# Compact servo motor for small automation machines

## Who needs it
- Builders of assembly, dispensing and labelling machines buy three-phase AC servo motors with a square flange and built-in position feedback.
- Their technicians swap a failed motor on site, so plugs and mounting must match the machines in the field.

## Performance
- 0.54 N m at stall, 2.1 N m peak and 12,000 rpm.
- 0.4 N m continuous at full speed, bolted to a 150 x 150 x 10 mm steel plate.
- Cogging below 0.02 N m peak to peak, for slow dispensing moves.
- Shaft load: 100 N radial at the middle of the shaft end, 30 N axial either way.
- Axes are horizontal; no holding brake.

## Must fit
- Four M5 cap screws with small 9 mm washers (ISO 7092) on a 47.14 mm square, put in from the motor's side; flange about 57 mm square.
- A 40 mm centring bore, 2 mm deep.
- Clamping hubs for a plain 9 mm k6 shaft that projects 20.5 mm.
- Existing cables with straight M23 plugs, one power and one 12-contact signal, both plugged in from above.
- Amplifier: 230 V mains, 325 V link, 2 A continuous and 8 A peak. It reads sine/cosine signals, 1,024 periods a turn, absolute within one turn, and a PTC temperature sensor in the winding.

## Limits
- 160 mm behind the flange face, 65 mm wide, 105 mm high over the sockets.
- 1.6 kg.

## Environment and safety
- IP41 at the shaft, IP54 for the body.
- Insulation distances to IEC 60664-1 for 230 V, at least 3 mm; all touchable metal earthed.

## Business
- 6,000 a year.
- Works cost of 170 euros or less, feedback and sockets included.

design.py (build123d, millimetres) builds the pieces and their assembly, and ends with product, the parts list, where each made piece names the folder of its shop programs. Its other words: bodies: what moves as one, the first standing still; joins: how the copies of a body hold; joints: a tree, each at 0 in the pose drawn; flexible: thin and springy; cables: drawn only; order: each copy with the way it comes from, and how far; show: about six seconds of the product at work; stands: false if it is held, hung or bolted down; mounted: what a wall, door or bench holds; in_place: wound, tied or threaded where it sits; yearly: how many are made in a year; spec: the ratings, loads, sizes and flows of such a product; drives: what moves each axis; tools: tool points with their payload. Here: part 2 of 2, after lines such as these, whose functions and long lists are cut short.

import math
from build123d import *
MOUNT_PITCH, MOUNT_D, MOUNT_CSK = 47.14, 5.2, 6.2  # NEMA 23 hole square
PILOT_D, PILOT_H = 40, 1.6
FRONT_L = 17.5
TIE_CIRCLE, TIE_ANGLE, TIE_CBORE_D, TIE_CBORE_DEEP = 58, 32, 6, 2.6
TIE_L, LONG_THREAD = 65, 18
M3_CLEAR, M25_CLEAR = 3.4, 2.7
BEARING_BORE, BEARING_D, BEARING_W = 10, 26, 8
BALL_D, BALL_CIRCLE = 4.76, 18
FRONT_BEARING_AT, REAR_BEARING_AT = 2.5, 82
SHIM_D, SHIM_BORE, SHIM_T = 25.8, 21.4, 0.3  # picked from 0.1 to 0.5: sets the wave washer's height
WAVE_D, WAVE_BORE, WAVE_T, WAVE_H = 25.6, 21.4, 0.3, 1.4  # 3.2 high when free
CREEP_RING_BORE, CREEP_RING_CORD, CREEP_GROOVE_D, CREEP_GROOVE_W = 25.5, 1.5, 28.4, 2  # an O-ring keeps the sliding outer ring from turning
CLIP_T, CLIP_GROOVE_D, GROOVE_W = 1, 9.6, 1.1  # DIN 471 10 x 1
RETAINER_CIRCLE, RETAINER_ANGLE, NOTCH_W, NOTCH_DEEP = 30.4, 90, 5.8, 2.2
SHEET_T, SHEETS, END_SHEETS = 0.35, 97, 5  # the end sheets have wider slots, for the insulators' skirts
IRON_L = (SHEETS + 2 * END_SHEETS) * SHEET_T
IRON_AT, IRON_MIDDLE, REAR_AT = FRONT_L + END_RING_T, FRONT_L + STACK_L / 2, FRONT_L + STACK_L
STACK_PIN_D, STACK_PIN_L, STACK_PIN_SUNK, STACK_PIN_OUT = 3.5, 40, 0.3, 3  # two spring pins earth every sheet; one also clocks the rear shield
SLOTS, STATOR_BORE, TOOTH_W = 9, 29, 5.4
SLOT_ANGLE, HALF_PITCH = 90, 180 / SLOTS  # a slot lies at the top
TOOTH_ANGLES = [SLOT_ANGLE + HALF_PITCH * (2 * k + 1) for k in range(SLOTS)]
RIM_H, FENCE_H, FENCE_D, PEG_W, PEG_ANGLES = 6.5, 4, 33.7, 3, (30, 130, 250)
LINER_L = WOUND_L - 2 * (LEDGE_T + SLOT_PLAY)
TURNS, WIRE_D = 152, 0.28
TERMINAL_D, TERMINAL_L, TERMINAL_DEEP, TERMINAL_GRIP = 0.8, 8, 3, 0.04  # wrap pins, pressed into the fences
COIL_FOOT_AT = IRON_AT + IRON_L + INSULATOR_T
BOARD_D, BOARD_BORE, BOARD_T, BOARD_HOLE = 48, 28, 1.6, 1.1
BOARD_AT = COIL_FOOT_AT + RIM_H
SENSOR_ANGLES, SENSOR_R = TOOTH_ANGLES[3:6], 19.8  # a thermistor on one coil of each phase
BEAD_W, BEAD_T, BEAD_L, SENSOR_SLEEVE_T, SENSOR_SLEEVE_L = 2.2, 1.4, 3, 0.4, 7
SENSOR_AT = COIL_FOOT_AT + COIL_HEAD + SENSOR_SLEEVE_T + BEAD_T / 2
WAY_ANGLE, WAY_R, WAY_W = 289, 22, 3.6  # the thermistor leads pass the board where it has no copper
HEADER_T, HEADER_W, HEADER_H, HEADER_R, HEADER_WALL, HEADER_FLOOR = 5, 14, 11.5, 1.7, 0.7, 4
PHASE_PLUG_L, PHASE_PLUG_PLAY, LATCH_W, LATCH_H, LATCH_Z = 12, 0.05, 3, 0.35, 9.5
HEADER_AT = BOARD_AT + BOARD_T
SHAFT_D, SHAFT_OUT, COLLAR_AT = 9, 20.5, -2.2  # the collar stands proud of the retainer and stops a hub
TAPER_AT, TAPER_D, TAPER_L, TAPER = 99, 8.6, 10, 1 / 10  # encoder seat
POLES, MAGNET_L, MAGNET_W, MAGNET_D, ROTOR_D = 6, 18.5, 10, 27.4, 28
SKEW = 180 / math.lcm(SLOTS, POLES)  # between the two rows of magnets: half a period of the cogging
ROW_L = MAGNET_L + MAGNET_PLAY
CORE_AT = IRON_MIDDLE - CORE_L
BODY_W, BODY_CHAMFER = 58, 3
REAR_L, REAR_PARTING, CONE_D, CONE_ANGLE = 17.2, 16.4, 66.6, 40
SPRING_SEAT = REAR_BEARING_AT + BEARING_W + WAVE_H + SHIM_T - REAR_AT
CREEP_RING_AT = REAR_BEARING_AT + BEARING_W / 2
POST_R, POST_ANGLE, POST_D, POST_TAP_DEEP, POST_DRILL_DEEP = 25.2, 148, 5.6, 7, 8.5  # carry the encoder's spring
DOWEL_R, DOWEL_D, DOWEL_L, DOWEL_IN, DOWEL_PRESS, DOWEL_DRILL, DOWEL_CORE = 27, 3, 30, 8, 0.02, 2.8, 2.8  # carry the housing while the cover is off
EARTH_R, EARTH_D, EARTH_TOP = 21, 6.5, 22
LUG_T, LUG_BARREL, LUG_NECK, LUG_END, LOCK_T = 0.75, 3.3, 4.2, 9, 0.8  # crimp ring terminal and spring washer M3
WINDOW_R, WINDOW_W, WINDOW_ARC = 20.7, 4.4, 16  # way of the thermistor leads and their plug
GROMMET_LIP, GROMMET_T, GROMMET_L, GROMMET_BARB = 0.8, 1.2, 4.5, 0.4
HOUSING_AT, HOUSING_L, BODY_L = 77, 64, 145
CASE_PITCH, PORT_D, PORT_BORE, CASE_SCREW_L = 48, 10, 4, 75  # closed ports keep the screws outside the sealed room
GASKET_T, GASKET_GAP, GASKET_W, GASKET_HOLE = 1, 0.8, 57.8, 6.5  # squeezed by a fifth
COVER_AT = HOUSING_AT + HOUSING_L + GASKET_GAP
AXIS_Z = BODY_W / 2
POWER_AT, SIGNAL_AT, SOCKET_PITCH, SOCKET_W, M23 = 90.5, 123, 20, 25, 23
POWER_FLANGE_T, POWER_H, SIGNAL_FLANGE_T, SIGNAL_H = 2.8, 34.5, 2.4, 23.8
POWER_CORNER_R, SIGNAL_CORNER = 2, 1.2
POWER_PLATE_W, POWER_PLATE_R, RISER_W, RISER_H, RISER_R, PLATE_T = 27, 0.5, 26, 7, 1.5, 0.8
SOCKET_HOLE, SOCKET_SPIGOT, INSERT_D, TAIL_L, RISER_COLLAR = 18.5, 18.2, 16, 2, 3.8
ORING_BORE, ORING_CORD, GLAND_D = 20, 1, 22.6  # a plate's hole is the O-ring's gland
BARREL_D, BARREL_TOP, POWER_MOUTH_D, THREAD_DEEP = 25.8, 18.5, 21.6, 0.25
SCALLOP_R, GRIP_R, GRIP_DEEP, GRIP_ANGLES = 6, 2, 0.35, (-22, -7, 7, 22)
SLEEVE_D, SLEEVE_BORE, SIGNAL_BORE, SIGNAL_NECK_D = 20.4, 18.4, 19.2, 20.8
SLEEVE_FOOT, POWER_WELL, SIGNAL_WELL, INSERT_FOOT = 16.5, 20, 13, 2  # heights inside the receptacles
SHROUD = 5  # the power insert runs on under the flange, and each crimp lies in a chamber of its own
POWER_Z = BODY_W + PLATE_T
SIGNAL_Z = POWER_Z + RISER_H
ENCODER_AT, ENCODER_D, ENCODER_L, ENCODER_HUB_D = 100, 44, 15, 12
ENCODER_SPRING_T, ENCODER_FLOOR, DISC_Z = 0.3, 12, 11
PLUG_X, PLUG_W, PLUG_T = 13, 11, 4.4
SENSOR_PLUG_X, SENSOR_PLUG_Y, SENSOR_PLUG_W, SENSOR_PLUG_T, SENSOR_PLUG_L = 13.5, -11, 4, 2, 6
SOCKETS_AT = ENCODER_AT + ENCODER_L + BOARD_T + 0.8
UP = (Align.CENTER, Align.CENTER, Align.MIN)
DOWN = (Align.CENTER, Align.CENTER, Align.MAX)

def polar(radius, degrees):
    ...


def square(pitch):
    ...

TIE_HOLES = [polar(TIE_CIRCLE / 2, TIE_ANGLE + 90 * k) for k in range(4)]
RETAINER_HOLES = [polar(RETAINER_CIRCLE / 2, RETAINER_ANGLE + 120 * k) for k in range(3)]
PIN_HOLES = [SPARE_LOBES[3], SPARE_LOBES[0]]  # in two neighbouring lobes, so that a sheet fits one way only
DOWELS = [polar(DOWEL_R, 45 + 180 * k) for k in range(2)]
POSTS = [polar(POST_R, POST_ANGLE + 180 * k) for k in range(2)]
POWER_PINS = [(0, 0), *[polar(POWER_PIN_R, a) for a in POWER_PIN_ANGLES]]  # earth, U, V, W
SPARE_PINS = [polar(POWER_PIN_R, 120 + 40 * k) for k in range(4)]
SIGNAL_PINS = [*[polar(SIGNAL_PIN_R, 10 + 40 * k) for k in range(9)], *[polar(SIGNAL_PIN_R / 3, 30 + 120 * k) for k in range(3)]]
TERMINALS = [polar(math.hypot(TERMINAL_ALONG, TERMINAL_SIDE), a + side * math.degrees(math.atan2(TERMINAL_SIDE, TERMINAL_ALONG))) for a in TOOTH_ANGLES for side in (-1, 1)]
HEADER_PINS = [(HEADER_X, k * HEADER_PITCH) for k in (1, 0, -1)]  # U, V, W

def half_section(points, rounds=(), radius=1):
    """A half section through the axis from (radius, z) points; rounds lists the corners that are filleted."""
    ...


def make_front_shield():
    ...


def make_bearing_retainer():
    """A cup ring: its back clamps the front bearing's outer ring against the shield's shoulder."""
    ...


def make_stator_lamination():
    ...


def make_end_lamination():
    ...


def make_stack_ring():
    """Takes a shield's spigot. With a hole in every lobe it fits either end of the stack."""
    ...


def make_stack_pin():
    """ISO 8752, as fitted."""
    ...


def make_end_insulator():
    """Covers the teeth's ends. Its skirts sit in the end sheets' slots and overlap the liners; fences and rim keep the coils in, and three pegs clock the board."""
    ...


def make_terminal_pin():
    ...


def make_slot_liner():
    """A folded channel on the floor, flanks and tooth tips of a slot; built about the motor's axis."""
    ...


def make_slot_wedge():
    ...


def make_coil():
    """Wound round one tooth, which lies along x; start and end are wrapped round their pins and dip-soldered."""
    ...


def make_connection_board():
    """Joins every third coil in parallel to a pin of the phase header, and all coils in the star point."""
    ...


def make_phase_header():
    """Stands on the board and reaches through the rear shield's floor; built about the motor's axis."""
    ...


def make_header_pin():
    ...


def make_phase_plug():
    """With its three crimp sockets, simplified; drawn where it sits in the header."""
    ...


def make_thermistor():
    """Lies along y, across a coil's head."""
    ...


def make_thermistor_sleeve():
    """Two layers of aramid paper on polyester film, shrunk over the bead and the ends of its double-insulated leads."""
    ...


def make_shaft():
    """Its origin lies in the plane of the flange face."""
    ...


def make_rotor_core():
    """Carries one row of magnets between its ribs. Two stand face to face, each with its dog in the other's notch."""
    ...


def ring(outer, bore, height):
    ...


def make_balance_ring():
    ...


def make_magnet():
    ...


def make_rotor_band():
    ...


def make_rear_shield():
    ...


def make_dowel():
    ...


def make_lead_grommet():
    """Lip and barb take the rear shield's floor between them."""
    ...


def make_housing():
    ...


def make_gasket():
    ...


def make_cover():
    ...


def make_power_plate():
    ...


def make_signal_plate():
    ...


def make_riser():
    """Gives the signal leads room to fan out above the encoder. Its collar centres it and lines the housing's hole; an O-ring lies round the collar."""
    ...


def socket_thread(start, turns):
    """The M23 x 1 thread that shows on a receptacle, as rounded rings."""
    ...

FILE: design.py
def socket_flange(thickness, bevelled=False):
    with BuildPart(mode=Mode.PRIVATE) as flange:
        with BuildSketch() as plan:
            Rectangle(SOCKET_W, SOCKET_W)
            if bevelled:
                chamfer(plan.vertices(), SIGNAL_CORNER)
            else:
                fillet(plan.vertices(), POWER_CORNER_R)
            with Locations(*square(SOCKET_PITCH)):
                Circle(M25_CLEAR / 2, mode=Mode.SUBTRACT)
        extrude(amount=thickness)
        chamfer(flange.faces().sort_by(Axis.Z)[-1].outer_wire().edges(), 0.3)
        Cylinder(SOCKET_SPIGOT / 2, TAIL_L, align=DOWN)
    return flange.part


def make_power_receptacle():
    barrel, mouth, root, top = BARREL_D / 2, POWER_MOUTH_D / 2, M23 / 2 - THREAD_DEEP - 0.1, POWER_H
    thread_start, turns = BARREL_TOP + 2, 9
    flange, rings = socket_flange(POWER_FLANGE_T), socket_thread(thread_start, turns)
    with BuildPart() as shell:
        revolve(half_section([(0, POWER_FLANGE_T), (barrel, POWER_FLANGE_T), (barrel, BARREL_TOP), (root, BARREL_TOP + 1), (root, thread_start + turns), (mouth, top - 2.6),
                              (mouth - 0.15, top - 2.1), (mouth, top - 1.6), (mouth, top - 0.3), (mouth - 0.3, top), (0, top)]), Axis.Z)
        with BuildSketch(Plane.XY.offset(POWER_FLANGE_T)):
            with PolarLocations(SOCKET_PITCH / math.sqrt(2) + SCALLOP_R - 2.6, 4, 45):
                Circle(SCALLOP_R)  # room for the screws
            for angle in GRIP_ANGLES:
                with PolarLocations(barrel + GRIP_R - GRIP_DEEP, 4, angle):
                    Circle(GRIP_R)
        extrude(amount=BARREL_TOP - POWER_FLANGE_T + 1, mode=Mode.SUBTRACT)
        add([flange, rings])
        revolve(half_section([(0, -TAIL_L), (INSERT_D / 2, -TAIL_L), (INSERT_D / 2, SLEEVE_FOOT), (SLEEVE_D / 2, SLEEVE_FOOT), (SLEEVE_D / 2, top), (0, top)]), Axis.Z, mode=Mode.SUBTRACT)
    return shell.part


def make_power_insert():
    bore = SLEEVE_BORE / 2
    with BuildPart() as insert:
        revolve(half_section([(0, -SHROUD), (INSERT_D / 2, -SHROUD), (INSERT_D / 2, SLEEVE_FOOT), (SLEEVE_D / 2, SLEEVE_FOOT), (SLEEVE_D / 2, POWER_H),
                              (bore + 0.4, POWER_H), (bore, POWER_H - 0.8), (bore, POWER_WELL), (0, POWER_WELL)]), Axis.Z)
        with Locations((0.3 - bore, 0, POWER_WELL)):
            Box(1.4, 2.2, POWER_H - POWER_WELL - 1, align=UP)  # key
        for pins, d in ((POWER_PINS, 2), (SPARE_PINS, 1)):
            with Locations(*[(x, y, INSERT_FOOT) for x, y in pins]):
                Cylinder(d / 2, POWER_WELL, align=UP, mode=Mode.SUBTRACT)
                Cylinder(d / 2 + 0.4, INSERT_FOOT + SHROUD, align=DOWN, mode=Mode.SUBTRACT)
    return insert.part


def contact(d, tip):
    """A pin with a round nose, and a crimp barrel at its foot."""
    with BuildPart() as pin:
        revolve(half_section([(0, -TAIL_L + 0.5), (d / 2 + 0.4, -TAIL_L + 0.5), (d / 2 + 0.4, INSERT_FOOT), (d / 2, INSERT_FOOT), (d / 2, tip), (0, tip)], (4,), 0.45 * d), Axis.Z)
    return pin.part


def make_power_contact():
    return contact(2, POWER_H - 1.3)


def make_spare_contact():
    return contact(1, POWER_H - 6)


def make_signal_contact():
    return contact(1, SIGNAL_H - 2.4)


def make_signal_receptacle():
    neck, bead, bore, top = SIGNAL_NECK_D / 2, M23 / 2 - 0.4, SIGNAL_BORE / 2, SIGNAL_H
    nut_z, nut_t, turns = 5.8, 2, 8
    flange, rings = socket_flange(SIGNAL_FLANGE_T, bevelled=True), socket_thread(top - 1 - turns, turns)
    with BuildPart() as shell:
        revolve(half_section([(0, SIGNAL_FLANGE_T), (bead, SIGNAL_FLANGE_T), (bead, 3.4), (neck, 5), (neck, 8), (bead - 0.2, 9.2), (neck, 10.4), (bead, 12), (neck + 0.1, 13.8),
                              (bead, top - 1 - turns), (bead, top - 0.5), (bead - 0.5, top), (0, top)], (4, 5, 6, 7, 8), 0.9), Axis.Z)
        with BuildSketch(Plane.XY.offset(nut_z)):
            Circle(M23 / 2 + 0.4)
            Rectangle(22, 22, rotation=45, mode=Mode.INTERSECT)  # spanner flats
        extrude(amount=nut_t)
        add([flange, rings])
        revolve(half_section([(0, -TAIL_L), (INSERT_D / 2, -TAIL_L), (INSERT_D / 2, SIGNAL_WELL), (bore, SIGNAL_WELL), (bore, top - 0.4), (bore + 0.4, top), (0, top)]), Axis.Z, mode=Mode.SUBTRACT)
        with Locations((0, bore - 0.2, SIGNAL_WELL)):
            Box(1.8, 1.4, top - SIGNAL_WELL - 1, align=UP)  # key
    return shell.part


def make_signal_insert():
    with BuildPart() as insert:
        with BuildSketch(Plane.XY.offset(INSERT_FOOT)):
            Circle(INSERT_D / 2)
            with Locations(*SIGNAL_PINS):
                Circle(0.5, mode=Mode.SUBTRACT)
        extrude(amount=SIGNAL_WELL - INSERT_FOOT)
    return insert.part


def make_encoder_body():
    r, hub, t = ENCODER_D / 2, ENCODER_HUB_D / 2 + 0.05, ENCODER_SPRING_T
    with BuildPart() as body:
        revolve(half_section([(hub, t), (14, t), (14, 2.5), (r - 0.5, 2.5), (r, 3), (r, ENCODER_L), (r - 2, ENCODER_L), (r - 2, 6), (10, 6), (10, DISC_Z - 1.6), (hub, DISC_Z - 1.6)]), Axis.Z)
        with Locations((0, -15.5, 6)):
            Cylinder(2.5, DISC_Z - 7, align=UP)  # lamp
    return body.part


def make_encoder_spring():
    """Two wings on a ring that two necks tie to the middle: stiff about the axis, soft along it. The slots set the commutation angle."""
    with BuildPart() as spring:
        with BuildSketch():
            Circle(20.5)
            Rectangle(2 * POST_R, 8, rotation=POST_ANGLE)
            with BuildSketch(mode=Mode.SUBTRACT):
                Circle(17)
                Circle(15.5, mode=Mode.SUBTRACT)
                Rectangle(6, ENCODER_D, rotation=POST_ANGLE, mode=Mode.SUBTRACT)
            with PolarLocations(POST_R, 2, POST_ANGLE):
                SlotCenterToCenter(2.4, 6.2, rotation=90)
                SlotCenterToCenter(2.4, M25_CLEAR, rotation=90, mode=Mode.SUBTRACT)
            Circle(9, mode=Mode.SUBTRACT)
        extrude(amount=ENCODER_SPRING_T)
    return spring.part


def make_encoder_hub():
    r, front, taper_end = ENCODER_HUB_D / 2, TAPER_AT - ENCODER_AT, TAPER_AT - ENCODER_AT + TAPER_L + 1
    with BuildPart() as hub:
        revolve(half_section([(TAPER_D / 2, front), (r + 1.5, front), (r + 1.5, 0.25), (r, 0.25), (r, DISC_Z - 1.55), (9, DISC_Z - 1.55), (9, DISC_Z), (r, DISC_Z), (r, ENCODER_L + 2),
                              (3.2, ENCODER_L + 2), (3.2, ENCODER_FLOOR), (M3_CLEAR / 2, ENCODER_FLOOR), (M3_CLEAR / 2, taper_end),
                              ((TAPER_D - TAPER * (TAPER_L + 1)) / 2, taper_end)]), Axis.Z)
    return hub.part


def make_code_disc():
    return ring(ENCODER_D - 7, ENCODER_HUB_D, 1)


def make_encoder_board():
    with BuildPart() as board:
        Cylinder(ENCODER_D / 2, BOARD_T, align=UP)
        Cylinder(ENCODER_HUB_D / 2 + 1, BOARD_T, align=UP, mode=Mode.SUBTRACT)
        with Locations((0, -15.5, 0)):
            Box(7, 5, 2.5, align=DOWN)  # reader
        for x, y, w, h in ((-13.5, 0, 10, 10), (-4, 14, 9, 4), (-3, -14, 8, 5), (7, -14.5, 4, 5)):  # interpolator, line driver, amplifier, memory
            with Locations((x, y, BOARD_T)):
                Box(w, h, 1.5, align=UP)
        with Locations((PLUG_X, -2, BOARD_T)):  # keyed socket, open upward
            Box(PLUG_W + 1.6, 7, PLUG_T + 1.6, align=UP)
        with Locations((PLUG_X, 0, BOARD_T + 0.8)):
            Box(PLUG_W, 8, PLUG_T, align=UP, mode=Mode.SUBTRACT)
            with Locations((2, 0, PLUG_T)):
                Box(2, 8, 0.8, align=UP, mode=Mode.SUBTRACT)
        with Locations((SENSOR_PLUG_X, SENSOR_PLUG_Y, BOARD_T)):  # keyed socket of the thermistors, open to the rear
            Box(SENSOR_PLUG_W + 1.6, SENSOR_PLUG_T + 2, SENSOR_PLUG_L - 1.5, align=UP)
            with Locations((0, 0, 0.8)):
                Box(SENSOR_PLUG_W, SENSOR_PLUG_T, SENSOR_PLUG_L, align=UP, mode=Mode.SUBTRACT)
                with Locations((1, SENSOR_PLUG_T / 2)):
                    Box(1, 0.9, SENSOR_PLUG_L, align=UP, mode=Mode.SUBTRACT)
    return board.part


def make_encoder_plug():
    with BuildPart() as plug:
        Box(PLUG_W + 0.06, 8, PLUG_T, align=UP)  # a friction fit in its socket
        with Locations((2, 0, PLUG_T)):
            Box(1.9, 8, 0.7, align=UP)  # key
    return plug.part


def make_thermistor_plug():
    with BuildPart() as plug:
        Box(SENSOR_PLUG_W + 0.06, SENSOR_PLUG_T, SENSOR_PLUG_L, align=UP)  # a friction fit in its socket
        with Locations((1, SENSOR_PLUG_T / 2)):
            Box(0.9, 0.8, SENSOR_PLUG_L, align=UP)  # key
    return plug.part


def make_bearing_inner_ring():
    with BuildPart() as inner:
        Cylinder(14.8 / 2, BEARING_W, align=UP)
        Cylinder(BEARING_BORE / 2, BEARING_W, align=UP, mode=Mode.SUBTRACT)
        with Locations((0, 0, BEARING_W / 2)):
            Torus(BALL_CIRCLE / 2, BALL_D / 2 + 0.02, mode=Mode.SUBTRACT)  # raceway
    return inner.part


def make_bearing_outer_ring():
    """With the balls and both shields."""
    r, w = BEARING_D / 2, BEARING_W
    with BuildPart() as outer:
        revolve(half_section([(7.6, 0.4), (10.6, 0.4), (10.6, 0), (r - 0.3, 0), (r, 0.3), (r, w - 0.3), (r - 0.3, w), (10.6, w), (10.6, w - 0.4), (7.6, w - 0.4),
                              (7.6, w - 0.9), (10.6, w - 0.9), (10.6, 0.9), (7.6, 0.9)]), Axis.Z)
        with Locations((0, 0, w / 2)):
            Torus(BALL_CIRCLE / 2, BALL_D / 2)  # the row of balls
    return outer.part


def make_shim():
    return ring(SHIM_D, SHIM_BORE, SHIM_T)


def make_wave_washer():
    rise = (WAVE_H - WAVE_T) / 2
    edges = [Edge.make_spline([(*polar(d / 2, a), rise + rise * math.cos(math.radians(3 * a))) for a in range(0, 360, 10)], periodic=True) for d in (WAVE_BORE, WAVE_D)]
    with BuildPart() as washer:
        extrude(Face.make_surface_from_curves(*edges), amount=WAVE_T, dir=(0, 0, 1))
    return washer.part


def make_circlip():
    inner, lug, back, gap, wide = CLIP_GROOVE_D / 2, 3.3, 1.8, 2.4, 3
    across = (gap + wide) / 2
    with BuildPart() as clip:
        with BuildSketch() as flat:
            with Locations((0, 0.2 * back)):
                Circle(inner + 0.8 * back)
            with Locations((-across, -0.6 * inner), (across, -0.6 * inner)):
                Rectangle(wide, inner + lug, align=(Align.CENTER, Align.MAX))
            Circle(inner + lug, mode=Mode.INTERSECT)
            Circle(inner, mode=Mode.SUBTRACT)
            Rectangle(gap, inner + 2 * lug, align=(Align.CENTER, Align.MAX), mode=Mode.SUBTRACT)
            fillet(flat.vertices(), 0.15 * back)
            with Locations((-across, -6), (across, -6)):
                Circle(0.75, mode=Mode.SUBTRACT)  # for the pliers
        extrude(amount=CLIP_T)
    return clip.part


def make_o_ring():
    with BuildPart() as seal:
        Torus((ORING_BORE + ORING_CORD) / 2, ORING_CORD / 2)
    return seal.part


def make_bearing_o_ring():
    with BuildPart() as seal:
        Torus((CREEP_RING_BORE + CREEP_RING_CORD) / 2, CREEP_RING_CORD / 2)
    return seal.part


def make_earth_lug():
    with BuildPart() as lug:
        with BuildSketch():
            Circle(5.7 / 2)
            Rectangle(LUG_NECK + 0.6, 0.85 * LUG_BARREL, align=(Align.MIN, Align.CENTER))
            Circle(3.2 / 2, mode=Mode.SUBTRACT)
        extrude(amount=LUG_T)
        with BuildSketch(Plane.YZ.offset(LUG_NECK)):
            with Locations((0, LUG_BARREL / 2)):
                Circle(LUG_BARREL / 2)
                Circle(LUG_BARREL / 2 - LUG_T, mode=Mode.SUBTRACT)
        extrude(amount=LUG_END - LUG_NECK)
    return lug.part


def make_lock_washer():
    """DIN 127 B, pressed flat."""
    with BuildPart() as washer:
        Cylinder(6.2 / 2, LOCK_T, align=UP)
        Cylinder(3.6 / 2, LOCK_T, align=UP, mode=Mode.SUBTRACT)
        with Locations(Location((6.2 / 2, 0, LOCK_T / 2), (30, 0, 0))):  # the slanting split
            Box(6.2 / 2, 0.25, 4 * LOCK_T, mode=Mode.SUBTRACT)
    return washer.part


def pan_screw(d, length):
    """ISO 7045, with its cross recess."""
    head, high = {2.5: (5, 2.1), 3: (5.6, 2.4)}[d]
    with BuildPart() as screw:
        with BuildSketch(Plane.XZ):
            with BuildLine():
                Polyline((0.28 * head, high), (0, high), (0, -length), (0.38 * d, -length), (d / 2, 0.12 * d - length), (d / 2, 0), (head / 2, 0), (head / 2, 0.45 * high))
                RadiusArc((head / 2, 0.45 * high), (0.28 * head, high), -0.7 * high)
            make_face()
        revolve(axis=Axis.Z)
        for plane in (Plane.XZ, Plane.YZ):
            with BuildSketch(plane):
                Polygon((-0.1 * d, 0.3 * high), (0.1 * d, 0.3 * high), (0.5 * d, high), (-0.5 * d, high), align=None)
            extrude(amount=0.11 * d, both=True, mode=Mode.SUBTRACT)
    return screw.part


def socket_screw(length, head_section, top, key):
    """An M3 screw with a hexagon socket."""
    with BuildPart() as screw:
        revolve(half_section([(0, -length), (1.15, -length), (1.5, 0.35 - length), *head_section, (0, top)]), Axis.Z)
        with BuildSketch(Plane.XY.offset(top)):
            RegularPolygon(key / 2, 6, major_radius=False)
        extrude(amount=-1.3, mode=Mode.SUBTRACT)
    return screw.part


def make_tie_screw():
    return pan_screw(3, TIE_L)


def make_retainer_screw():
    return pan_screw(2.5, 8)


def make_power_screw():
    return pan_screw(2.5, 8)


def make_signal_screw():
    return pan_screw(2.5, 14)


def make_spring_screw():
    return pan_screw(2.5, 6)


def make_earth_screw():
    return pan_screw(3, 8)


def make_encoder_screw():
    return socket_screw(10, [(1.5, 0), (2.75, 0), (2.75, 2.7), (2.5, 3)], 3, 2.5)


def make_housing_screw():
    return socket_screw(CASE_SCREW_L, [(1.5, -1.86), (3.36, 0)], 0, 2)


def at(station, x=0, y=0, turn=0):
    """A place on or beside the motor's axis; z points to the rear."""
    return Location(Plane((-x, station, AXIS_Z + y), x_dir=(-1, 0, 0), z_dir=(0, 1, 0))) * Rot(0, 0, turn)


def on_top(station, height, x=0, y=0):
    return Location((x, station + y, height))


FORWARD = Rot(0, 180, 0)

if __name__ == "__main__":
    sheet, end_sheet, stack_ring, stack_pin = make_stator_lamination(), make_end_lamination(), make_stack_ring(), make_stack_pin()
    insulator, liner, wedge, coil, terminal = make_end_insulator(), make_slot_liner(), make_slot_wedge(), make_coil(), make_terminal_pin()
    thermistor, sleeve, header_pin = make_thermistor(), make_thermistor_sleeve(), make_header_pin()
    core, magnet, balance_ring, inner_ring, outer_ring = make_rotor_core(), make_magnet(), make_balance_ring(), make_bearing_inner_ring(), make_bearing_outer_ring()
    dowel, gasket, o_ring = make_dowel(), make_gasket(), make_o_ring()
    power_contact, spare_contact, signal_contact = make_power_contact(), make_spare_contact(), make_signal_contact()
    tie_screw, retainer_screw, housing_screw = make_tie_screw(), make_retainer_screw(), make_housing_screw()
    power_screw, signal_screw, spring_screw = make_power_screw(), make_signal_screw(), make_spring_screw()
    assembly = Compound(children=[
        at(0) * make_front_shield(),  # Front shield-1
        at(-PILOT_H) * make_bearing_retainer(),  # Bearing retainer-1
        *[at(NOTCH_DEEP - PILOT_H, x, y) * FORWARD * retainer_screw for x, y in RETAINER_HOLES],  # Retainer screw
        *[at(TIE_CBORE_DEEP, x, y) * FORWARD * tie_screw for x, y in TIE_HOLES],  # Tie screw
        at(IRON_AT) * FORWARD * stack_ring,  # Stack ring-1
        at(IRON_AT + IRON_L) * stack_ring,  # Stack ring-2
        *[at(IRON_AT + (first + k) * SHEET_T) * end_sheet for first in (0, END_SHEETS + SHEETS) for k in range(END_SHEETS)],  # End lamination
        *[at(IRON_AT + (END_SHEETS + k) * SHEET_T) * sheet for k in range(SHEETS)],  # Stator lamination
        at(FRONT_L + STACK_PIN_SUNK, *PIN_HOLES[0]) * stack_pin,  # Stack pin-1
        at(REAR_AT + STACK_PIN_OUT - STACK_PIN_L, *PIN_HOLES[1]) * stack_pin,  # Stack pin-2
        at(IRON_AT) * FORWARD * insulator,  # End insulator-1
        at(IRON_AT + IRON_L) * insulator,  # End insulator-2
        *[at(IRON_MIDDLE - LINER_L / 2, turn=a - HALF_PITCH) * liner for a in TOOTH_ANGLES],  # Slot liner
        *[at(COIL_FOOT_AT + FENCE_H - TERMINAL_DEEP, x, y) * terminal for x, y in TERMINALS],  # Terminal pin
        *[at(IRON_MIDDLE, turn=a) * coil for a in TOOTH_ANGLES],  # Coil
        *[at(IRON_MIDDLE, turn=a - HALF_PITCH) * wedge for a in TOOTH_ANGLES],  # Slot wedge
        *[at(SENSOR_AT, *polar(SENSOR_R, a), a) * thermistor for a in SENSOR_ANGLES],  # Thermistor
        *[at(SENSOR_AT, *polar(SENSOR_R, a), a) * sleeve for a in SENSOR_ANGLES],  # Thermistor sleeve
        at(BOARD_AT) * make_connection_board(),  # Connection board-1
        at(HEADER_AT) * make_phase_header(),  # Phase header-1
        *[at(HEADER_AT, x, y) * header_pin for x, y in HEADER_PINS],  # Header pin
        at(HEADER_AT) * make_phase_plug(),  # Phase plug-1
        at(0) * make_shaft(),  # Shaft-1
        at(IRON_MIDDLE, turn=-SKEW / 2) * Rot(180, 0, 0) * core,  # Rotor core-1
        at(IRON_MIDDLE, turn=SKEW / 2) * core,  # Rotor core-2
        *[at(station) * balance_ring for station in (CORE_AT, IRON_MIDDLE + ROW_L)],  # Balance ring
        *[at(IRON_MIDDLE + (row - 1) * MAGNET_L, turn=360 / POLES * k + (row - 0.5) * SKEW) * magnet for row in range(2) for k in range(POLES)],  # Magnet
        at(CORE_AT) * make_rotor_band(),  # Rotor band-1
        *[at(station) * inner_ring for station in (FRONT_BEARING_AT, REAR_BEARING_AT)],  # Bearing inner ring
        *[at(station) * outer_ring for station in (FRONT_BEARING_AT, REAR_BEARING_AT)],  # Bearing outer ring
        at(FRONT_BEARING_AT - CLIP_T) * make_circlip(),  # Circlip-1
        at(REAR_AT + SPRING_SEAT - SHIM_T) * make_shim(),  # Shim-1
        at(CREEP_RING_AT) * make_bearing_o_ring(),  # Bearing O-ring-1
        at(REAR_BEARING_AT + BEARING_W) * make_wave_washer(),  # Wave washer-1
        at(REAR_AT) * make_rear_shield(),  # Rear shield-1
        *[at(REAR_AT + REAR_L - DOWEL_IN, x, y) * dowel for x, y in DOWELS],  # Dowel
        at(REAR_AT + REAR_L) * make_lead_grommet(),  # Lead grommet-1
        at(REAR_AT + EARTH_TOP, EARTH_R, 0, 90) * make_earth_lug(),  # Earth lug-1
        at(REAR_AT + EARTH_TOP + LUG_T, EARTH_R) * make_lock_washer(),  # Lock washer-1
        at(REAR_AT + EARTH_TOP + LUG_T + LOCK_T, EARTH_R) * make_earth_screw(),  # Earth screw-1
        at(ENCODER_AT) * make_encoder_body(),  # Encoder body-1
        at(ENCODER_AT) * make_encoder_spring(),  # Encoder spring-1
        at(ENCODER_AT) * make_encoder_hub(),  # Encoder hub-1
        at(ENCODER_AT + DISC_Z) * make_code_disc(),  # Code disc-1

        at(ENCODER_AT + ENCODER_L) * make_encoder_board(),  # Encoder board-1
        at(SOCKETS_AT, PLUG_X) * make_encoder_plug(),  # Encoder plug-1
        at(SOCKETS_AT, SENSOR_PLUG_X, SENSOR_PLUG_Y) * make_thermistor_plug(),  # Thermistor plug-1
        at(ENCODER_AT + ENCODER_FLOOR) * make_encoder_screw(),  # Encoder screw-1
        *[at(ENCODER_AT + ENCODER_SPRING_T, x, y) * spring_screw for x, y in POSTS],  # Spring screw
        *[at(station - (GASKET_GAP + GASKET_T) / 2) * gasket for station in (HOUSING_AT, COVER_AT)],  # Gasket
        at(HOUSING_AT) * make_housing(),  # Housing-1
        at(COVER_AT) * make_cover(),  # Cover-1
        *[at(BODY_L, x, y) * housing_screw for x, y in square(CASE_PITCH)],  # Housing screw
        *[on_top(station, z + PLATE_T / 2) * o_ring for station, z in ((POWER_AT, BODY_W), (SIGNAL_AT, BODY_W), (SIGNAL_AT, BODY_W + RISER_H))],  # O-ring
        on_top(POWER_AT, BODY_W) * make_power_plate(),  # Power plate-1
        on_top(POWER_AT, POWER_Z) * make_power_receptacle(),  # Power receptacle-1
        on_top(POWER_AT, POWER_Z) * make_power_insert(),  # Power insert-1
        *[on_top(POWER_AT, POWER_Z, x, y) * power_contact for x, y in POWER_PINS],  # Power contact
        *[on_top(POWER_AT, POWER_Z, x, y) * spare_contact for x, y in SPARE_PINS],  # Spare contact
        *[on_top(POWER_AT, POWER_Z + POWER_FLANGE_T, x, y) * power_screw for x, y in square(SOCKET_PITCH)],  # Power screw
        on_top(SIGNAL_AT, BODY_W) * make_riser(),  # Riser-1
        on_top(SIGNAL_AT, BODY_W + RISER_H) * make_signal_plate(),  # Signal plate-1
        on_top(SIGNAL_AT, SIGNAL_Z) * make_signal_receptacle(),  # Signal receptacle-1
        on_top(SIGNAL_AT, SIGNAL_Z) * make_signal_insert(),  # Signal insert-1
        *[on_top(SIGNAL_AT, SIGNAL_Z, x, y) * signal_contact for x, y in SIGNAL_PINS],  # Signal contact
        *[on_top(SIGNAL_AT, SIGNAL_Z + SIGNAL_FLANGE_T, x, y) * signal_screw for x, y in square(SOCKET_PITCH)],  # Signal screw
    ])


def copies(name, count, first=1):
    return [f"{name}-{k}" for k in range(first, first + count)]


def thread(d, pitch, x, y, start, end, male=False):
    return {"male": male, "d": d, "pitch": pitch, "from": [x, y, start], "to": [x, y, end]}


def put(names, way, travel):
    return {"put": [names] if isinstance(names, str) else names, "from": way, "travel": travel}


def point(station, x, y, way):
    """A point of a cable, across the motor as for at(), and its direction there."""
    return ["frame", [-x, station, AXIS_Z + y], [-way[0], way[2], way[1]]]


FRONT, REAR, ABOVE = [0, -1, 0], [0, 1, 0], [0, 0, 1]
BACK, AHEAD, RISE = (0, 0, 1), (0, 0, -1), (0, 1, 0)
STACK = ["Stack ring-1", *copies("End lamination", END_SHEETS), *copies("Stator lamination", SHEETS), *copies("End lamination", END_SHEETS, END_SHEETS + 1), "Stack ring-2"]
TERMINAL_PINS, MAGNETS = copies("Terminal pin", 2 * SLOTS), copies("Magnet", 2 * POLES)
HEADER_UNIT = ["Phase header-1", *copies("Header pin", 3)]
POWER_UNIT = ["Power receptacle-1", "Power insert-1", *copies("Power contact", 4), *copies("Spare contact", 4)]
SIGNAL_UNIT = ["Signal receptacle-1", "Signal insert-1", *copies("Signal contact", 12)]
ENCODER_UNIT = ["Encoder body-1", "Encoder spring-1", "Encoder hub-1", "Code disc-1", "Encoder board-1"]
POWER = "M23 power receptacle, straight, square flange, 3 + earth + 4 contacts, earth bonded to the shell, 630 V 30 A"
SIGNAL = "M23 signal receptacle, straight, square flange, 12 contacts, 160 V 7 A"
ENCODER = "optical sin/cos encoder 44 mm, single turn, 1024 periods, taper hub, spring coupling for 0.5 mm along the axis, thermistor socket, 7 to 12 V"
HEADER = "shrouded board header, 3 poles, 5 mm pitch, keyed, 300 V 10 A"
THERMISTOR = "triple PTC thermistor 130 C to DIN 44082, reinforced insulation: double sleeves on beads and leads, tested at 4 kV"
POWER_TAIL, SIGNAL_TAIL = POWER_Z - AXIS_Z - TAIL_L + 0.5, SIGNAL_Z - AXIS_Z - TAIL_L + 0.5
POWER_MOUTH = POWER_Z - AXIS_Z - SHROUD
GROMMET_AT, PLUG_AT, PHASE_PLUG_AT = REAR_AT + REAR_L, SOCKETS_AT + PLUG_T / 2, HEADER_AT + HEADER_FLOOR + PHASE_PLUG_L
LANE_R, LANES_AT = 19.3, (89, 92, 95)  # the phase leads lie side by side on the rear hub, inside a post
SIDE_X, SIDE_Y, BOW_AT, BOW_Y = 11, -22.5, 128, 12  # leads pass the encoder in a corner of the housing and turn behind it


def round_hub(station, radius, angle, way):
    return point(station, *polar(radius, angle), (*polar(way, angle + 90), 0))


def tail_of(pin, station, height):
    return point(station + pin[1], -pin[0], height, RISE)


def phase_lead(k, pin, finish):
    """The power receptacle's pigtail, from its plug a quarter turn round the hub."""
    return {"d": 1.6, "finish": finish, "through": [
        point(PHASE_PLUG_AT, *HEADER_PINS[k], BACK), round_hub(LANES_AT[k], LANE_R, POST_ANGLE - 2 + 4 * k, -1),
        tail_of(pin, POWER_AT, POWER_MOUTH), tail_of(pin, POWER_AT, POWER_TAIL)]}


def earth_lead():
    return {"d": 1.6, "finish": "#7fb82a plastic", "through": [
        point(REAR_AT + EARTH_TOP + LUG_BARREL / 2, EARTH_R, LUG_END, RISE), point(POWER_AT - 5, 14, 16, (-1, 0, 0.4)),
        tail_of(POWER_PINS[0], POWER_AT, POWER_MOUTH), tail_of(POWER_PINS[0], POWER_AT, POWER_TAIL)]}


def in_sleeve(k, end, lane, way):
    """Where a lead passes through one end of thermistor k's sleeve, in the inner or outer lane: bead first if it leaves, bead last if it enters."""
    angle = SENSOR_ANGLES[k]
    (x, y), (dx, dy) = polar(SENSOR_R + lane * BEAD_W / 4, angle), polar(end, angle + 90)
    return [point(SENSOR_AT, x + dx * half, y + dy * half, (way * dx, way * dy, 0)) for half in (BEAD_L / 2, SENSOR_SLEEVE_L / 2)][::way]


def sensor_cable(through):
    return {"d": 1, "finish": "white plastic", "through": through}


def thermistor_link(k):
    return sensor_cable([*in_sleeve(k, 1, -1, 1), *in_sleeve(k + 1, -1, -1, -1)])


def thermistor_lead(side, start):
    """From an end of the chain past the board and through the grommet, then beside the encoder to its plug."""
    angle, x = WAY_ANGLE + 1.6 * side, SENSOR_PLUG_X + side
    return sensor_cable([*start, point(HEADER_AT, *polar(WAY_R, angle), BACK),
                         point(GROMMET_AT - GROMMET_L, *polar(WINDOW_R, angle), BACK), point(GROMMET_AT + GROMMET_T, *polar(WINDOW_R, angle), BACK),
                         point(ENCODER_AT - 3, SIDE_X + side, SIDE_Y, BACK), point(BOW_AT - 2, SIDE_X + side, SIDE_Y, BACK), point(BOW_AT + 4, (SIDE_X + side + x) / 2, (SIDE_Y + SENSOR_PLUG_Y) / 2, RISE),
                         point(BOW_AT - 2, x, SENSOR_PLUG_Y, AHEAD), point(SOCKETS_AT + SENSOR_PLUG_L, x, SENSOR_PLUG_Y, AHEAD)])


def encoder_lead(u, v, pin, finish):
    """From the plug's pole at (u, v); the bow leaves slack to pull the plug. The twist of the pairs is left out."""
    return {"d": 0.8, "finish": finish, "through": [
        point(PLUG_AT + v, PLUG_X + u, 4, RISE), point(BOW_AT, PLUG_X + u / 2, BOW_Y - v / 2, BACK), point(BOW_AT + PLUG_X / 2 + u / 2, PLUG_X / 2, BOW_Y - v / 2, (-1, 0, 0)),
        point(BOW_AT, -u / 2, BOW_Y - v / 2, AHEAD), point(SIGNAL_AT - v / 2, -u / 2, ENCODER_D / 2 + 1, RISE), tail_of(pin, SIGNAL_AT, SIGNAL_TAIL)]}


product = {
    "name": "AC servo motor, 57 mm flange",
    "yearly": 6000,
    "pieces": {
        "Front shield": {"folder": "front_shield", "material": "aluminium A380", "finish": "black paint"},  # the machined flange face stays bare
        "Bearing retainer": {"folder": "bearing_retainer", "material": "aluminium A380", "finish": "black paint"},
        "Stack ring": {"folder": "stack_ring", "material": "steel DC01", "finish": "#2b2b2a paint"},
        "Stator lamination": {"folder": "stator_lamination", "material": "electrical steel M270-35A", "finish": "#2b2b2a paint"},
        "End lamination": {"folder": "end_lamination", "material": "electrical steel M270-35A", "finish": "#2b2b2a paint"},
        "End insulator": {"folder": "end_insulator", "material": "PPS-GF40", "finish": "#e6dfc8 plastic"},
        "Slot liner": {"folder": "slot_liner", "material": "PET", "finish": "white plastic"},
        "Slot wedge": {"folder": "slot_wedge", "material": "PPS-GF40", "finish": "#b98a4a plastic"},
        "Connection board": {"folder": "connection_board", "material": "FR4", "finish": "green"},
        "Shaft": {"folder": "shaft", "material": "steel C45", "finish": "bright steel"},
        "Rotor core": {"folder": "rotor_core", "material": "sintered steel", "finish": "bright steel"},
        "Balance ring": {"folder": "balance_ring", "material": "brass C260", "finish": "brass"},
        "Rear shield": {"folder": "rear_shield", "material": "aluminium A380", "finish": "black paint"},
        "Lead grommet": {"folder": "lead_grommet", "material": "silicone", "finish": "black rubber"},
        "Gasket": {"folder": "gasket", "material": "rubber NBR", "finish": "black rubber"},
        "Housing": {"folder": "housing", "material": "aluminium 6063-T6", "finish": "black paint"},
        "Cover": {"folder": "cover", "material": "aluminium A380", "finish": "black paint"},
        "Power plate": {"folder": "power_plate", "material": "stainless steel 304", "finish": "stainless steel"},
        "Signal plate": {"folder": "signal_plate", "material": "stainless steel 304", "finish": "stainless steel"},
        "Riser": {"folder": "riser", "material": "PA6-GF30", "finish": "black plastic"},
        "Stack pin": {"bought": "slotted spring pin ISO 8752 3.5 x 40, heavy duty", "material": "spring steel", "finish": "oiled spring steel", "grams": 1.9, "flexible": True},
        "Coil": {"bought": f"enamelled copper winding wire {WIRE_D} mm, class 180, {TURNS} turns", "material": "copper", "finish": "copper", "grams": 8.8},
        "Terminal pin": {"bought": "coil former wrap pin 0.8 x 8, knurled foot, tinned", "material": "phosphor bronze", "finish": "tin", "grams": 0.035},
        "Thermistor": {"bought": THERMISTOR, "material": "ceramic", "finish": "blue plastic", "grams": 0.05},
        "Thermistor sleeve": {"bought": THERMISTOR, "material": "aramid", "finish": "white plastic", "grams": 0.05},
        "Phase header": {"bought": HEADER, "material": "PA6 V0", "finish": "#e6dfc8 plastic", "grams": 0.5},
        "Header pin": {"bought": HEADER, "material": "brass", "finish": "tin", "grams": 0.05},
        "Phase plug": {"bought": "latching crimp plug, 3 poles, 5 mm pitch, keyed, 300 V 10 A", "material": "PA6 V0", "finish": "#e6dfc8 plastic", "grams": 0.9},
        "Magnet": {"bought": "NdFeB arc magnet N38UH, 27.4 x 22 x 10 x 18.5, nickel plated", "material": "neodymium", "finish": "nickel", "grams": 3.8},  # magnetised on the rotor, north and south in turn
        "Rotor band": {"bought": "aramid roving in epoxy, wound 0.3 thick", "material": "aramid", "finish": "#c9a43a plastic", "grams": 1.4, "flexible": True},  # limp as wound, stiff once cured
        "Bearing inner ring": {"bought": "BEARING 6000"},  # ordered as 6000-2Z/C3: the k5 seat and the warm rotor take up all of a normal clearance
        "Bearing outer ring": {"bought": "BEARING 6000"},
        "Circlip": {"bought": "shaft circlip DIN 471 10 x 1, groove 9.6 x 1.1", "material": "spring steel", "finish": "blackened spring steel", "grams": 0.43},
        "Shim": {"bought": "bearing shim ring 21.4 x 25.8 x 0.3, steel", "material": "spring steel", "finish": "bright steel", "grams": 0.38},
        "Wave washer": {"bought": "wave spring washer for bearing 6000, 25.6 x 21.4 x 0.3, 40 N", "material": "spring steel", "finish": "bright steel", "grams": 0.37, "flexible": True},
        "Bearing O-ring": {"bought": "ORING 25.5x1.5", "material": "rubber FKM"},
        "Dowel": {"bought": "ISO2338 3x30"},
        "Earth lug": {"bought": "bare crimp ring terminal M3, 0.5-1.5 mm2", "material": "copper, tinned", "finish": "tin", "grams": 0.42},
        "Lock washer": {"bought": "spring lock washer M3, DIN 127 B, 3.1 x 6.2 x 0.8", "material": "spring steel", "finish": "zinc steel", "grams": 0.11},
        "Encoder body": {"bought": ENCODER, "material": "aluminium", "finish": "aluminium", "grams": 45},
        "Encoder spring": {"bought": ENCODER, "material": "stainless steel", "finish": "stainless steel", "grams": 2},
        "Encoder hub": {"bought": ENCODER, "material": "stainless steel", "finish": "stainless steel", "grams": 12},
        "Code disc": {"bought": ENCODER, "material": "glass", "finish": "clear", "grams": 2.4},
        "Encoder board": {"bought": ENCODER, "material": "FR4", "finish": "#1f7a3a plastic", "grams": 8},
        "Encoder plug": {"bought": "keyed crimp plug, 10 poles, 2 mm pitch, two rows", "material": "PA6", "finish": "black plastic", "grams": 0.6},
        "Thermistor plug": {"bought": "keyed crimp plug, 2 poles, 2 mm pitch", "material": "PA6", "finish": "white plastic", "grams": 0.1},
        "O-ring": {"bought": "ORING 20x1", "material": "rubber NBR"},
        "Power receptacle": {"bought": POWER, "material": "brass", "finish": "nickel", "grams": 52},
        "Power insert": {"bought": POWER, "material": "PA6", "finish": "#7a2014 plastic", "grams": 6},
        "Power contact": {"bought": POWER, "material": "brass", "finish": "gold", "grams": 1},
        "Spare contact": {"bought": POWER, "material": "brass", "finish": "gold", "grams": 0.3},
        "Signal receptacle": {"bought": SIGNAL, "material": "brass", "finish": "nickel", "grams": 33},
        "Signal insert": {"bought": SIGNAL, "material": "PBT", "finish": "#d8cf9a plastic", "grams": 3},
        "Signal contact": {"bought": SIGNAL, "material": "brass", "finish": "gold", "grams": 0.2},
        "Tie screw": {"bought": f"long pan head screw M3 x {TIE_L}, cross recess, 8.8", "material": "steel", "finish": "zinc steel", "grams": 4,
                      "threads": [thread(3, 0.5, 0, 0, LONG_THREAD - TIE_L, -TIE_L, True)]},
        "Retainer screw": {"bought": "ISO7045 M2.5x8", "finish": "zinc steel"},
        "Power screw": {"bought": "ISO7045 M2.5x8", "finish": "zinc steel"},
        "Signal screw": {"bought": "ISO7045 M2.5x14", "finish": "zinc steel"},
        "Spring screw": {"bought": "ISO7045 M2.5x6", "finish": "zinc steel"},
        "Earth screw": {"bought": "ISO7045 M3x8", "finish": "zinc steel"},
        "Encoder screw": {"bought": "ISO4762 M3x10"},
        "Housing screw": {"bought": f"long countersunk socket screw M3 x {CASE_SCREW_L}, 8.8", "material": "steel", "finish": "zinc steel", "grams": 4.3,
                          "threads": [thread(3, 0.5, 0, 0, LONG_THREAD - CASE_SCREW_L, -CASE_SCREW_L, True)]},
    },
    "bodies": {
        "frame": ["Front shield-1"],
        "rotor": ["Shaft-1", *copies("Rotor core", 2), *copies("Balance ring", 2), *MAGNETS, "Rotor band-1", *copies("Bearing inner ring", 2), "Circlip-1",
                  "Encoder hub-1", "Code disc-1", "Encoder screw-1"],
    },
    "joins": [
        *[[a, b, "glue"] for a, b in zip(STACK, STACK[1:])],  # bonding varnish on the sheets
        *[["Stack pin-1", sheet, "press"] for sheet in STACK[:-1]],  # the pins bear on the bare punched edge of every sheet
        *[["Stack pin-2", sheet, "press"] for sheet in STACK[-END_SHEETS - 2:]],
        ["End insulator-1", STACK[1], "glue"],  # the winding's varnish bonds insulators, liners, wedges and coils
        ["End insulator-2", STACK[-2], "glue"],
        *[[coil, "End insulator-2", "glue"] for coil in copies("Coil", SLOTS)],
        *[[piece, coil, "glue"] for name in ("Slot liner", "Slot wedge") for piece, coil in zip(copies(name, SLOTS), copies("Coil", SLOTS))],
        *[[pin, "End insulator-2", "press"] for pin in TERMINAL_PINS],
        *[[f"Coil-{k // 2 + 1}", pin, "solder"] for k, pin in enumerate(TERMINAL_PINS)],
        *[[pin, "Connection board-1", "solder"] for pin in TERMINAL_PINS + HEADER_UNIT[1:]],
        ["Connection board-1", "End insulator-2", "glue"],
        *[[sleeve, f"Coil-{TOOTH_ANGLES.index(a) + 1}", "glue"] for sleeve, a in zip(copies("Thermistor sleeve", 3), SENSOR_ANGLES)],
        ["Phase plug-1", "Phase header-1", "snap"],
        *[[piece, "Shaft-1", "press"] for piece in copies("Rotor core", 2) + copies("Bearing inner ring", 2)],
        *[[magnet, f"Rotor core-{k // POLES + 1}", "glue"] for k, magnet in enumerate(MAGNETS)],
        *[[f"Balance ring-{k}", f"Rotor core-{k}", "glue"] for k in (1, 2)],  # drilled to balance the banded rotor in two planes, G2.5
        *[["Rotor band-1", piece, "glue"] for piece in MAGNETS + copies("Balance ring", 2)],
        *[[dowel, "Rear shield-1", "press"] for dowel in copies("Dowel", 2)],
        ["Circlip-1", "Shaft-1", "snap"],
        ["Lead grommet-1", "Rear shield-1", "snap"],
        *[[plug, "Encoder board-1", "press"] for plug in ("Encoder plug-1", "Thermistor plug-1")],  # friction locks
        *[[screw, "Housing-1", "glue"] for screw in copies("Power screw", 4) + copies("Signal screw", 4)],  # thread sealant shuts the holes outside the O-rings
        *[[screw, "Front shield-1", "glue"] for screw in copies("Retainer screw", 3)],  # thread lock, here and below
        *[[screw, "Rear shield-1", "glue"] for screw in copies("Tie screw", 4) + copies("Spring screw", 2) + copies("Housing screw", 4)],
        ["Encoder screw-1", "Shaft-1", "glue"],
    ],
    "joints": [{"name": "shaft", "type": "hinge", "on": "frame", "moves": "rotor", "at": [0, 0, AXIS_Z], "axis": FRONT}],
    # 152 turns on each tooth, three teeth in parallel, 0.28 mWb a tooth with the skew: 0.27 N m/A, 1.5 ohm a phase, 200 V between phases at 12000 rpm.
    # Rated on a steel flange plate of 150 x 150 x 10: 0.54 N m at stall (26 W in the hot copper), falling to 0.4 N m at 12000 rpm (14 W, and 17 W in the iron).
    "drives": [{"joint": "shaft", "by": ["Coil-1", "Magnet-1"], "rated": 0.54, "peak": 2.1, "speed": 72000, "brake": False}],
    "tools": [{"on": "Shaft-1", "at": [0, -SHAFT_OUT / 2, AXIS_Z], "payload_kg": 10}],
    # Rails, both from the servo amplifier in its cabinet, which also holds the fuses, the current limit and the stop circuit that cuts the phases:
    #   power: three phases from a 325 V link, 2 A at stall, 8 A peak; power contacts 2 to 4 (U, V, W), 0.75 mm2 leads (brown, black, grey), phase plug and header, connection board, wrap pins, coils.
    #   encoder: 7 to 12 V, 80 mA; signal receptacle, four twisted pairs (supply, sine, cosine, data), keyed plug, encoder board.
    # Earth: power contact 1, green-yellow lead, lug on the rear shield; on by the tie screws to the front, by the bare joint faces, the stack rings
    #   and the stack pins to every sheet, and by the bare pads to housing and cover.
    # Thermistors: three in series, one on each phase, tripping at 130 C to spare film, seals and encoder; double-insulated leads, keyed plug, encoder board, fifth pair of the signal harness, the amplifier's input.
    # Green and yellow are kept for the earth lead alone.
    # No brake is fitted: the power receptacle's four thin contacts are spare, as are two of the signal receptacle's.
    "cables": [
        phase_lead(0, POWER_PINS[1], "brown plastic"), phase_lead(1, POWER_PINS[2], "black plastic"), phase_lead(2, POWER_PINS[3], "grey plastic"), earth_lead(),
        thermistor_link(0), thermistor_link(1), thermistor_lead(1, in_sleeve(2, -1, 1, 1)),
        thermistor_lead(-1, [*in_sleeve(0, 1, 1, 1), *[round_hub(SENSOR_AT - 0.5, WAY_R + 0.4, SENSOR_ANGLES[1] + a, 1) for a in (-12, 6)]]),
        *[encoder_lead(u, v, SIGNAL_PINS[pin], f"{colour} plastic")
          for u, pins, colour in ((-4, (4, 5), "red"), (-2, (3, 6), "#7a3fa0"), (0, (2, 7), "#e58aa8"), (2, (1, 11), "orange"), (4, (0, 8), "white"))
          for v, pin in zip((-1, 1), pins)],
    ],
    "order": [
        {"group": "terminal insulator", "steps": [{"put": ["End insulator-2"]}, put(TERMINAL_PINS, REAR, 10)]},
        {"group": "board", "steps": [{"put": ["Connection board-1"]}, put(HEADER_UNIT, REAR, 10)]},
        {"group": "stator", "steps": [
            {"put": STACK[:1]}, *[put(sheet, REAR, 5) for sheet in STACK[1:]], put("Stack pin-1", REAR, 50),
            put("Stack pin-2", REAR, 50),  # stands proud of the joint face, so it is driven in after the rings are faced and bored
            put("End insulator-1", FRONT, 10), put(copies("Slot liner", SLOTS), REAR, 50), put("@terminal insulator", REAR, 10),
            {"put": copies("Coil", SLOTS), "in_place": "wound"}, put(copies("Slot wedge", SLOTS), REAR, 60),
            *[put([f"Thermistor-{k}", f"Thermistor sleeve-{k}"], REAR, 10) for k in (1, 2, 3)], put("@board", REAR, 10)]},
        {"group": "front end", "steps": [{"put": ["Front shield-1"]}, put(["Bearing inner ring-1", "Bearing outer ring-1"], FRONT, 15)]},
        {"group": "rotor", "steps": [
            {"put": ["Shaft-1"]}, put("Rotor core-2", FRONT, 85), put("Rotor core-1", FRONT, 65), put("Balance ring-2", REAR, 55), put("Balance ring-1", FRONT, 45),
            *[put(magnet, [-x, 0, z], 10) for k, magnet in enumerate(MAGNETS) for x, z in [polar(1, 360 / POLES * k + (k // POLES - 0.5) * SKEW)]],
            {"put": ["Rotor band-1"], "in_place": "wound"}, put(["Bearing inner ring-2", "Bearing outer ring-2"], REAR, 30),
            put("@front end", FRONT, 45), put("Circlip-1", FRONT, 25), put("Bearing retainer-1", FRONT, 25), put(copies("Retainer screw", 3), FRONT, 35)]},
        {"put": ["Rear shield-1"]}, put(copies("Dowel", 2), REAR, 35), put("Lead grommet-1", REAR, 30), put("Shim-1", FRONT, 40), put("Wave washer-1", FRONT, 40), put("Bearing O-ring-1", FRONT, 35),
        put("@stator", FRONT, 25), put("@rotor", FRONT, 100), put(copies("Tie screw", 4), FRONT, 90), put("Gasket-1", REAR, 50), put("Housing-1", REAR, 50),
        # the power leads are plugged and screwed on through the housing's open end, before the encoder goes in
        put("Power plate-1", ABOVE, 5), put("O-ring-1", ABOVE, 5), put(POWER_UNIT, ABOVE, 10), put(copies("Power screw", 4), ABOVE, 45),
        put("Phase plug-1", REAR, 75), put("Earth lug-1", REAR, 65), put("Lock washer-1", REAR, 65), put("Earth screw-1", REAR, 70),
        put(ENCODER_UNIT, REAR, 45), put("Encoder screw-1", REAR, 45), put(copies("Spring screw", 2), REAR, 50), put("Thermistor plug-1", REAR, 30),
        put("O-ring-2", ABOVE, 40), put("Riser-1", ABOVE, 40), put("Signal plate-1", ABOVE, 35), put("O-ring-3", ABOVE, 35), put(SIGNAL_UNIT, ABOVE, 35), put(copies("Signal screw", 4), ABOVE, 45),
        {"put": ["Encoder plug-1"], "path": [[0, 0, 7], [0, 30, 0]]},
        put("Gasket-2", REAR, 5), put("Cover-1", REAR, 10), put(copies("Housing screw", 4), REAR, 80),
    ],
    "show": [{"move": {"shaft": 90}, "seconds": 0.7}, {"move": {"shaft": 180}, "seconds": 0.7}, {"move": {"shaft": 1620}, "seconds": 2.4, "steady": True}, {"move": {"shaft": 0}, "seconds": 2.2}],
    "stands": False,
    "mounted": ["Front shield-1"],
    "spec": {
        "size": [BODY_L + SHAFT_OUT, BODY_W, POWER_Z + POWER_H], "grams": 1400, "volts": 230, "ip": 41,  # at the shaft; the body is sealed
        "mates": [["Front shield-1", f"holes {MOUNT_PITCH}"]],
        "loads": [{"on": "Shaft-1", "newtons": 100, "way": [0, 0, -1], "at": [0, -SHAFT_OUT / 2, AXIS_Z]}, {"joint": "shaft", "newton_metres": 2.1}],
    },
}
